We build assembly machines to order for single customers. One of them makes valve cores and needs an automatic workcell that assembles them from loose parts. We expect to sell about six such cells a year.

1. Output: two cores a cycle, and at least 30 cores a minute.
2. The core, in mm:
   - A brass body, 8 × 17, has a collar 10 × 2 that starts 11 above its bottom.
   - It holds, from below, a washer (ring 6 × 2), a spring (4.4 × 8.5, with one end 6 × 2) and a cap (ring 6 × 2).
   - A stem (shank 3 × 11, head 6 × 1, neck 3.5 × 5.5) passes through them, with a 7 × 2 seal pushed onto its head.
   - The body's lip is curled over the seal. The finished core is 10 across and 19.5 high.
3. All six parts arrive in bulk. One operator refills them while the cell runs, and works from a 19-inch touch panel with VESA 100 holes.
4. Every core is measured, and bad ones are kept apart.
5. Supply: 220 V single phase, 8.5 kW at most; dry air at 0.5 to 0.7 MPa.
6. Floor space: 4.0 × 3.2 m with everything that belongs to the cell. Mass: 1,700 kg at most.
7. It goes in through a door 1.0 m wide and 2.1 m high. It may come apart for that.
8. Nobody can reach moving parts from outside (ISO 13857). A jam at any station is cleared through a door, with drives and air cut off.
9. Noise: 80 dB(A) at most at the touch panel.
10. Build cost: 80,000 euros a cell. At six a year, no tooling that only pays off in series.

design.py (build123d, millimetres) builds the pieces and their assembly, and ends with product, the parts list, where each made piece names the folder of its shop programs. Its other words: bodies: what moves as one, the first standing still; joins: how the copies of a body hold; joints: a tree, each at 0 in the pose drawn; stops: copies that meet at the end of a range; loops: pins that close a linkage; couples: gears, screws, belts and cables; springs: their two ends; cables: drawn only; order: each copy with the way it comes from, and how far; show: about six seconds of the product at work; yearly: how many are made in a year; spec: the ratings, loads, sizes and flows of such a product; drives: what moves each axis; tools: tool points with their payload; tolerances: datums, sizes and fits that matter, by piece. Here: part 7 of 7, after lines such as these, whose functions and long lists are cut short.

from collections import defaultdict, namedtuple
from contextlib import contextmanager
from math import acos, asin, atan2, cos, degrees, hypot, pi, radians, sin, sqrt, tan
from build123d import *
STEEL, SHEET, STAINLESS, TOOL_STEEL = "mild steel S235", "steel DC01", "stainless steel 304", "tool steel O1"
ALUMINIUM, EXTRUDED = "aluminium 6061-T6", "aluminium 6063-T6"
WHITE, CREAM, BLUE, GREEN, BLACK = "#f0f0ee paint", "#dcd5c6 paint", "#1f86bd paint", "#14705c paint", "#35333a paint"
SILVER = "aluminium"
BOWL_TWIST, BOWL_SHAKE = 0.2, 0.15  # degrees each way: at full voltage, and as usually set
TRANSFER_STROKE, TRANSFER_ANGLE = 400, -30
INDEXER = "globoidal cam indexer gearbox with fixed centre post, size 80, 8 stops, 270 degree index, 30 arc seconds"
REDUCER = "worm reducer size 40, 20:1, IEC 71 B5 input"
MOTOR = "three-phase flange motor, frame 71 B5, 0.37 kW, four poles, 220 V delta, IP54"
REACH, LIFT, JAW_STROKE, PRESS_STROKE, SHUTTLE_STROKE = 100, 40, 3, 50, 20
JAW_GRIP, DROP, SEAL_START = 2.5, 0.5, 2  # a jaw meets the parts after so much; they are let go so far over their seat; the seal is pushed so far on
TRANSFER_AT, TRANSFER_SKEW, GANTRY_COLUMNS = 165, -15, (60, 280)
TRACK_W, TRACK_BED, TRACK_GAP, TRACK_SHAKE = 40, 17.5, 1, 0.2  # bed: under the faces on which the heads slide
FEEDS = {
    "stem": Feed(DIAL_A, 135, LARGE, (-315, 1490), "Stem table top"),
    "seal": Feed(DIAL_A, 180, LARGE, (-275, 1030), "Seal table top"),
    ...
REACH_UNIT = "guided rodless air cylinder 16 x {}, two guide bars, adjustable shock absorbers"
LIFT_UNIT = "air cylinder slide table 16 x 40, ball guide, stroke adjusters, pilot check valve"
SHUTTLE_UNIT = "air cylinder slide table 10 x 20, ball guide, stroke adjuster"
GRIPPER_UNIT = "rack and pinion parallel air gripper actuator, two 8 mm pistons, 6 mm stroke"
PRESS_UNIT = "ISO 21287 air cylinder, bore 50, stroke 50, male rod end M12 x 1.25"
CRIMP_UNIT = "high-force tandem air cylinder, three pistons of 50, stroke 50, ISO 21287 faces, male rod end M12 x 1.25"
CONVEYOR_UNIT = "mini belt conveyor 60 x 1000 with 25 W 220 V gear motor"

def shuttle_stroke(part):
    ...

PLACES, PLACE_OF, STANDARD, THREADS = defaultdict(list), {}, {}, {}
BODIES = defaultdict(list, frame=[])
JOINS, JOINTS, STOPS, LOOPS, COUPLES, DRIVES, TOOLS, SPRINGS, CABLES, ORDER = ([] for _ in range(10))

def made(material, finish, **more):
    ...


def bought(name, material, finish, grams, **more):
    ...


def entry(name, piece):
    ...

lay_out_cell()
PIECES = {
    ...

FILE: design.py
    "Controller": bought("feeder controller 220 V 1.5 A, with fuse and loop-through sockets for mains and run bus", "aluminium", "#dcc8ae paint", 420),
    "Controller rocker": bought("feeder controller 220 V 1.5 A, with fuse and loop-through sockets for mains and run bus", "PC", "#b3261e plastic", 5),
    "Left duct": bought("self-adhesive slotted trunking 30 x 30 with lid, 0.9 m", "PVC", "#c9ccd2 plastic", 260),
    "Front duct": bought("self-adhesive slotted trunking 30 x 30 with lid, 0.58 m", "PVC", "#c9ccd2 plastic", 170),
    "Cross duct": bought("self-adhesive slotted trunking 30 x 30 with lid, 0.32 m", "PVC", "#c9ccd2 plastic", 100),
    "Right duct": bought("self-adhesive slotted trunking 30 x 30 with lid, 0.8 m", "PVC", "#c9ccd2 plastic", 230),
    "Dial": made(ALUMINIUM, SILVER),
    "Twin nest": made(TOOL_STEEL, "blackened steel"),
    "Stem nest": made(TOOL_STEEL, "blackened steel"),
    "Belt guard": made(SHEET, CREAM),
    "Reducer shim": made(STEEL, "blackened steel"),
    "Dwell flag": made(STEEL, "blackened steel"),
    "Indexer housing": bought(INDEXER, "cast iron", "#6f7f8c paint", 18000),
    "Indexer cam": bought(INDEXER, "case-hardening steel", "steel", 2500),
    "Indexer turret": bought(INDEXER, "alloy steel", "steel", 5200),
    "Cam bearing": bought(INDEXER, "bearing steel", "steel", 130),  # tapered roller
    "Turret bearing": bought(INDEXER, "bearing steel", "steel", 330),  # tapered roller
    "Amplifier box": bought("terminal box 170 x 170 x 150 with IO-Link hub and eight fibre-optic sensor amplifiers, 24 V", "aluminium", CREAM, 1250),
    "Dwell switch": bought("inductive proximity sensor, block type, 24 V PNP, 4 mm", "PBT", "#e0a020 plastic", 40),
    "Cam pulley": bought("timing pulley HTD 8M, 24 teeth, 30 mm belt, bore 20, keyway", "steel C45", "blackened steel", 680),
    "Limiter pulley": bought("timing pulley HTD 8M, 24 teeth, with torque limiter 15 N m, no flanges, bore 20, keyway", "steel C45", "blackened steel", 980),
    "Toothed belt": bought("timing belt HTD 8M, 30 wide, endless, 480 long", "rubber", "black rubber", 85, flexible=True),
    "Reducer housing": bought(REDUCER, "aluminium", "#3a6ea5 paint", 1900),
    "Reducer worm": bought(REDUCER, "case-hardening steel", "steel", 350),
    "Reducer wheel": bought(REDUCER, "bronze on steel", "steel", 780),
    "Motor stator": bought(MOTOR, "aluminium", "grey paint", 4600),
    "Motor rotor": bought(MOTOR, "steel C45", "steel", 1400),
    "Column foot": made(ALUMINIUM, SILVER),
    "Probe foot": made(ALUMINIUM, SILVER),
    "Placer column": made(ALUMINIUM, SILVER),
    "Gantry column": made(ALUMINIUM, SILVER),
    "Gantry beam": made(ALUMINIUM, SILVER),
    "Gripper plate": made(ALUMINIUM, SILVER),
    "Probe column": made(ALUMINIUM, SILVER),
    "Probe holder": made(ALUMINIUM, SILVER),
    "Escapement post": made(ALUMINIUM, SILVER),
    "Sensor fork": made(ALUMINIUM, SILVER),
    "Gauge bracket": made(ALUMINIUM, SILVER),
    "Track riser": made(STEEL, "nickel"),
    "Twin finger": made(TOOL_STEEL, "steel"),
    "Stem finger": made(TOOL_STEEL, "steel"),
    "Seal finger": made(TOOL_STEEL, "steel"),
    "Body finger": made(TOOL_STEEL, "steel"),
    "Transfer finger": made(TOOL_STEEL, "steel"),
    "Stem shuttle": made(TOOL_STEEL, "steel"),
    "Seal shuttle": made(TOOL_STEEL, "steel"),
    "Body shuttle": made(TOOL_STEEL, "steel"),
    "Washer shuttle": made(TOOL_STEEL, "steel"),
    "Spring shuttle": made(TOOL_STEEL, "steel"),
    "Cap shuttle": made(TOOL_STEEL, "steel"),
    "Punch": made(TOOL_STEEL, "steel"),
    "Crimp punch": made(TOOL_STEEL, "steel"),
    "Head cover": made(SHEET, CREAM),
    "Transfer cover": made(SHEET, CREAM),
    "Valve housing": made(SHEET, CREAM),
    "Press guard": made(SHEET, CREAM),
    "Guard cheek": made(SHEET, CREAM),
    "Guard top": made(SHEET, CREAM),
    "Loom bracket": made(SHEET, WHITE),
    "Press base": made(STEEL, "nickel"),
    "Press column": made(STEEL, "nickel"),
    "Crimp column": made(STEEL, "nickel"),
    "Press head": made(STEEL, "nickel"),
    "Anvil": made("steel C45", "blackened steel"),
    "Ram": made("phosphor bronze", "bronze"),
    "Stem track": made(STAINLESS, "stainless steel"),
    "Seal track": made(STAINLESS, "stainless steel"),
    "Body track": made(STAINLESS, "stainless steel"),
    "Bridge track": made(STAINLESS, "stainless steel"),
    "Washer track": made(STAINLESS, "stainless steel"),
    "Spring track": made(STAINLESS, "stainless steel"),
    "Cap track": made(STAINLESS, "stainless steel"),
    "Stem keeper": made(STAINLESS, "stainless steel"),
    "Seal keeper": made(STAINLESS, "stainless steel"),
    "Body keeper": made(STAINLESS, "stainless steel"),
    "Washer keeper": made(STAINLESS, "stainless steel"),
    "Spring keeper": made(STAINLESS, "stainless steel"),
    "Cap keeper": made(STAINLESS, "stainless steel"),
    "Bridge keeper": made(STAINLESS, "stainless steel"),
    "Discharge chute": made(STAINLESS, "stainless steel"),
    "Pedestal post": made(STEEL, WHITE),
    "Pedestal plate": made(STEEL, WHITE),
    "Reach slide": bought(REACH_UNIT.format(REACH), "aluminium and steel", SILVER, 650),
    "Reach carriage": bought(REACH_UNIT.format(REACH), "aluminium", SILVER, 380),
    "Transfer slide": bought(REACH_UNIT.format(TRANSFER_STROKE), "aluminium and steel", SILVER, 1350),
    "Transfer carriage": bought(REACH_UNIT.format(TRANSFER_STROKE), "aluminium", SILVER, 380),
    "Lift slide": bought(LIFT_UNIT, "aluminium", SILVER, 380),
    "Lift table": bought(LIFT_UNIT, "stainless steel", "steel", 220),
    "Gripper body": bought(GRIPPER_UNIT, "aluminium", "dark grey paint", 100),
    "Gripper jaw": bought(GRIPPER_UNIT, "stainless steel", "steel", 10),
    "Gripper pinion": bought(GRIPPER_UNIT, "steel C45", "steel", 2),
    "Shuttle slide": bought(SHUTTLE_UNIT, "aluminium", "dark grey paint", 90),
    "Shuttle table": bought(SHUTTLE_UNIT, "stainless steel", "steel", 70),
    "Shuttle adjuster": bought(SHUTTLE_UNIT, "stainless steel", "steel", 3),
    "Press cylinder": bought(PRESS_UNIT, "aluminium", SILVER, 695),
    "Press rod": bought(PRESS_UNIT, "stainless steel", "chrome", 200),
    "Crimp cylinder": bought(CRIMP_UNIT, "aluminium", SILVER, 2000),
    "Crimp rod": bought(CRIMP_UNIT, "stainless steel", "chrome", 620),
    "Vibrator base": bought("electromagnetic linear feeder drive 140, 220 V 25 VA, 100 Hz", "cast iron", "grey paint", 2300),
    "Vibrator top": bought("electromagnetic linear feeder drive 140, 220 V 25 VA, 100 Hz", "aluminium", SILVER, 330),
    "Conveyor frame": bought(CONVEYOR_UNIT, "aluminium", SILVER, 6200),
    "Conveyor drum": bought(CONVEYOR_UNIT, "steel", "steel", 360),
    "Conveyor belt": bought(CONVEYOR_UNIT, "PVC", "#1d7a4f plastic", 160),
    "Valve block": bought("IO-Link valve terminal, four 5/2 solenoid valves 24 V 1 W with throttles, sixteen sensor inputs", "aluminium", "dark grey plastic", 520),
    "Fibre sensor": bought("fibre-optic sensor head M4, convergent spot, 15 mm range", "stainless steel", "stainless steel", 2.5),
    "Height gauge": bought("laser displacement sensor 24 V, 35 to 65 mm, 0.03 mm", "aluminium", "dark grey paint", 50),
    "Reject sensor": bought("miniature photoelectric sensor 24 V, diffuse, M6 stud", "PBT", "black plastic", 6),
    "Gauging probe": bought("spring-loaded gauging probe M8 with sleeve tip, 10 mm travel, 24 V", "stainless steel", "stainless steel", 30),
    "Peel shim": bought("laminated peel-off shim washer 9 x 28 x 2", "stainless steel", "stainless steel", 9),
    "Guard pillar": bought("hexagon standoff M6, male and female", "zinc steel", "zinc steel", 170),
    "Reject nozzle": bought("pencil-jet air nozzle with 24 V valve", "acetal", "#2060b0 plastic", 20),
    "Air jet": bought("clip-on air jet for a feeder bowl, with needle valve and 4 mm push-in fitting", "acetal (POM)", "light grey plastic", 12),
    "Parts bin": bought("stacking bin 300 x 200 x 120", "PP", "#2a5caa plastic", 410),
    "Arm post": made(ALUMINIUM, SILVER),
    "Drop tube": made(ALUMINIUM, SILVER),
    "Arm plate": made(STEEL, WHITE),
    "Arm elbow": made(ALUMINIUM, BLACK),
    "Arm beam": made(ALUMINIUM, BLACK),
    "Elbow cap": made(ALUMINIUM, BLACK),
    "Monitor bracket": made(STEEL, BLACK),
    "Swivel bush": bought("flanged plain bush 45 x 50 x 18, self-lubricating", "sintered bronze", "bronze", 55),
    "Stop pin": bought("hardened dowel pin 8 m6 x 28, steel, ISO 8734", "hardened steel, 60 HRC", "steel", 11),
    "Friction screw": bought("set screw with brass tip M8 x 20, socket 4", "steel, 45H", "blackened steel", 5.1),
    "Friction tip": bought("set screw with brass tip M8 x 20, socket 4", "brass", "brass", 0.35),
    "Circlip": bought("external circlip DIN 471, 45 x 1.75", "spring steel", "blackened steel", 8, flexible=True),
    "Monitor": bought("touch panel 19 inch, 24 V 40 W, VESA 100", "aluminium", "#46464f paint", 6200),
    "Monitor glass": bought("touch panel 19 inch, 24 V 40 W, VESA 100", "glass", "#4d5852 paint", 570),
    "Panel camera": bought("USB camera with adhesive foot", "ABS", "#35333a plastic", 70),
    "Tower base": bought("LED signal tower 60, three tiers, 24 V 5 W", "aluminium", SILVER, 330),
    "Tower lens": bought("LED signal tower 60, three tiers, 24 V 5 W", "PC", "#d5d6e2 plastic", 50),
    "Tower ring": bought("LED signal tower 60, three tiers, 24 V 5 W", "ABS", "grey plastic", 15),
    "Backplate": made("galvanised steel DX51D", "zinc steel"),
    "Air panel": made(STEEL, "#5d6054 paint"),
    "DIN rail": bought("DIN rail 35 x 7.5, 490 long", "zinc steel", "zinc steel", 160),
    "Terminal row": bought("row of 44 three-tier terminal blocks with earth terminals, 24 A, and two 24 V fuse terminals, F 3.15 A and F 2 A", "PA6 V0", "grey plastic", 750),
    "Leakage breaker": bought("residual current circuit breaker with overcurrent trip, 2 poles, C40, 30 mA", "PA6 V0", "white plastic", 220),
    "Branch breakers": bought("seven circuit breakers C10, pole and neutral, on a two-pole busbar", "PA6 V0", "white plastic", 700),
    "Control breaker": bought("circuit breaker C6", "PA6 V0", "white plastic", 115),
    "Contactor": bought("contactor 40 A with mirror contact, coil 24 V", "PA6 V0", "dark grey plastic", 420),
    "Power supply": bought("DIN rail power supply 220 V to 24 V 10 A", "aluminium", SILVER, 1000),
    "Inverter": bought("inverter 0.4 kW with safe torque off, 220 V single phase in, three phases 2.5 A out", "PC V0", "dark grey plastic", 900),
    "PLC": bought("PLC 24 V with fieldbus, 32 inputs and 32 outputs", "PC V0", "dark grey plastic", 650),
    "IO module": bought("PLC module, 24 inputs and 16 outputs, 24 V", "PC V0", "dark grey plastic", 250),
    "Link master": bought("PLC module, IO-Link master with eight ports, 24 V", "PC V0", "dark grey plastic", 250),
    "Safety relay": bought("safety relay, two channels, manual reset, 24 V", "PC V0", "#e8c020 plastic", 300),
    "Conveyor relay": bought("solid state relay module 220 V 2 A with 1 A fuse, input 24 V", "PC V0", "dark grey plastic", 90),
    "Isolator": bought("enclosed isolator switch 63 A, lockable", "PC V0", "#e8c020 plastic", 450),
    "Gland M25": bought("nylon cable gland M25 x 1.5 with strain relief, for 13 to 18", "PA6", "grey plastic", 19),
    "Gland M20": bought("nylon cable gland M20 x 1.5 with strain relief, for 6 to 12", "PA6", "grey plastic", 13),
    "Gland nut M25": bought("nylon lock nut M25 x 1.5", "PA6", "grey plastic", 3),
    "Gland nut M20": bought("nylon lock nut M20 x 1.5", "PA6", "grey plastic", 2),
    "Serrated washer": bought("serrated lock washer DIN 6798 A 6.4", "spring steel", "zinc steel", 0.4),
    "Earth lug": bought("crimp ring terminal DIN 46234, 6 - 2.5", "tinned copper", "zinc steel", 1.3),
    "Cable bush": bought("ribbed sleeve grommet 25 x 21 x 20", "rubber", "black rubber", 4),
    "Post bush": bought("ribbed sleeve grommet 8 x 5.5 x 40", "rubber", "black rubber", 1.5),
    "Housing grommet": bought("grommet 22 x 18 x 1.2", "rubber", "black rubber", 2),
    "Guard grommet": bought("grommet 22 x 18 x 2", "rubber", "black rubber", 2),
    "Lead grommet": bought("strain relief grommet 12 x 6 x 1.4", "rubber", "black rubber", 1),
    "Stop box": bought("emergency stop station, narrow, two break contacts", "PC", "#e8c020 plastic", 110),
    "Stop button": bought("emergency stop station, narrow, two break contacts", "PC", "#c0281e plastic", 25),
    "Reset button": bought("push-button station, narrow, one make contact, 24 V", "PC", "grey plastic", 120),
    "Service unit": bought("air service unit G1/4: shut-off, filter-regulator, 24 V dump valve, pressure switch", "aluminium", "dark grey paint", 1250),
    "Shutoff knob": bought("air service unit G1/4: shut-off, filter-regulator, 24 V dump valve, pressure switch", "ABS", "#8c1f24 plastic", 20),
    "Air distributor": bought("air distributor, thirteen push-in outlets", "aluminium", SILVER, 400),
}

PLACERS = (*FEEDS, "unload")
HEADS = (*PLACERS, "transfer")
DOWELLED = ("Probe foot", "Press base", "Column foot", "Escapement post", "Deck splice")  # their pin holes are reamed through with the decks'


def each(axis, value, names=PLACERS):
    return {f"{name} {axis}": value for name in names}


def tools_at(depth):
    """Presses and probes: 0 is up, 1 down."""
    return each("press", -depth * PRESS_STROKE, ("seal", "cap")) | each("probe", -depth * LIFT, ("seal", "empty", "stack"))


def shake(side):
    return each("bowl", BOWL_SHAKE * side, FEEDS) | each("track", TRACK_SHAKE * side, (*FEEDS, "bridge"))


product = {
    "name": "Valve core assembly cell",
    "yearly": 6,  # built to order
    "pieces": {name: entry(name, piece) for name, piece in PIECES.items()} | STANDARD,
    "bodies": BODIES,
    "joins": JOINS,  # screws in bowl drives, tracks, dial drives and moving heads also take thread-locking fluid, which is not listed
    "joints": JOINTS,
    "stops": STOPS,
    "loops": LOOPS,
    "couples": COUPLES,
    "springs": SPRINGS,
    "drives": DRIVES,
    "tools": TOOLS,
    "tolerances": {"together": [[foot, seat] for foot in DOWELLED for seat in ("Main deck", "Wing deck")]},
    # 220 V AC, 40 A: mains cable > isolator > leakage breaker C40 > control breaker C6 > power supply; and > two 40 A contactors in series >
    #   seven C10 branches, 30 A in all: each inverter (5 A in, 2.5 A out) > 9 mm cable > dial motor; conveyor relay > conveyor motor (0.3 A); and one cable
    #   to each pair of tables and each stand, looped through its feeder controllers (1.5 A each, four at most) > bowl magnets and track vibrators.
    #   Live and neutral are 10 mm2 as far as the branches. A PLC output drops the conveyor relay while the cores are set down on the belt.
    # 24 V DC, 10 A from the power supply: PLC and modules and safety relay, whose outputs limit their own current; the 3.15 A fuse terminal > touch
    #   panel (through the arm); the 2 A one > signal tower, door and dwell switches, reject sensor and jet, and the controllers' run bus.
    #   With the mains, about 90 cores on the terminal row's 132 circuits.
    # IO-Link, 13 of 16 ports: an 8 mm cable to each valve block, whose 16 inputs take its reed switches and probes (12 at most);
    #   a 6 mm cable up each centre post to the amplifiers of the twelve fibre sensors and the two height gauges.
    # Earth: each mains cable has an earth core; backplate, decks, cabinet doors, feeder tables, stands, tracks and bowl drives have studs of their own.
    # Stop circuit: three emergency stops and eight door switches feed the safety relay, which drops both contactors, both inverters' safe
    #   torque off and the dump valve. The reset button re-arms it only if both contactors have opened.
    # Air, 0.5 to 0.7 MPa: service unit > distributor > 8 mm hoses > valve blocks > cylinders and grippers, and > 4 mm hoses > the left bowls' jets; no made piece carries it.
    "cables": CABLES,  # their ties, and the push-in fittings on the cylinders, are left undrawn
    "order": ORDER,
    "show": [
        {"move": {"transfer reach": -TRANSFER_AT, "unload reach": -REACH} | {f"{part} escapement": -shuttle_stroke(part) for part in FEEDS} | shake(1), "seconds": 0.5},
        {"move": each("escapement", 0, FEEDS) | shake(-1), "seconds": 0.2},
        {"move": each("lift", -LIFT, HEADS) | tools_at(1) | shake(1), "seconds": 0.5},
        {"move": each("grip", JAW_GRIP, HEADS) | shake(-1), "seconds": 0.2},
        {"move": each("lift", 0, HEADS) | tools_at(0) | shake(1), "seconds": 0.5},
        {"move": {"dial A": 45, "dial B": -45, "conveyor": 360} | shake(-1), "seconds": 0.9},
        {"move": each("reach", -REACH, FEEDS) | {"transfer reach": TRANSFER_STROKE - TRANSFER_AT, "unload reach": 0} | shake(1), "seconds": 0.8},
        {"move": each("lift", -LIFT, HEADS) | shake(-1), "seconds": 0.3},
        {"move": each("grip", 0, HEADS) | shake(1), "seconds": 0.2},
        {"move": each("lift", 0, HEADS) | shake(0), "seconds": 0.3},
        {"move": each("reach", 0, HEADS) | {"conveyor": 720, "monitor arm": -35, "monitor swivel": 30}, "seconds": 1.2},
        {"move": {"monitor arm": 0, "monitor swivel": 0}, "seconds": 1},
    ],
    "spec": {
        "grams": 1_500_000,
        "size": [3350, 2770, None],
        "volts": 220,
        "watts": 8500,
        "mates": [["Monitor bracket-1", "VESA 100"]],
    },
}
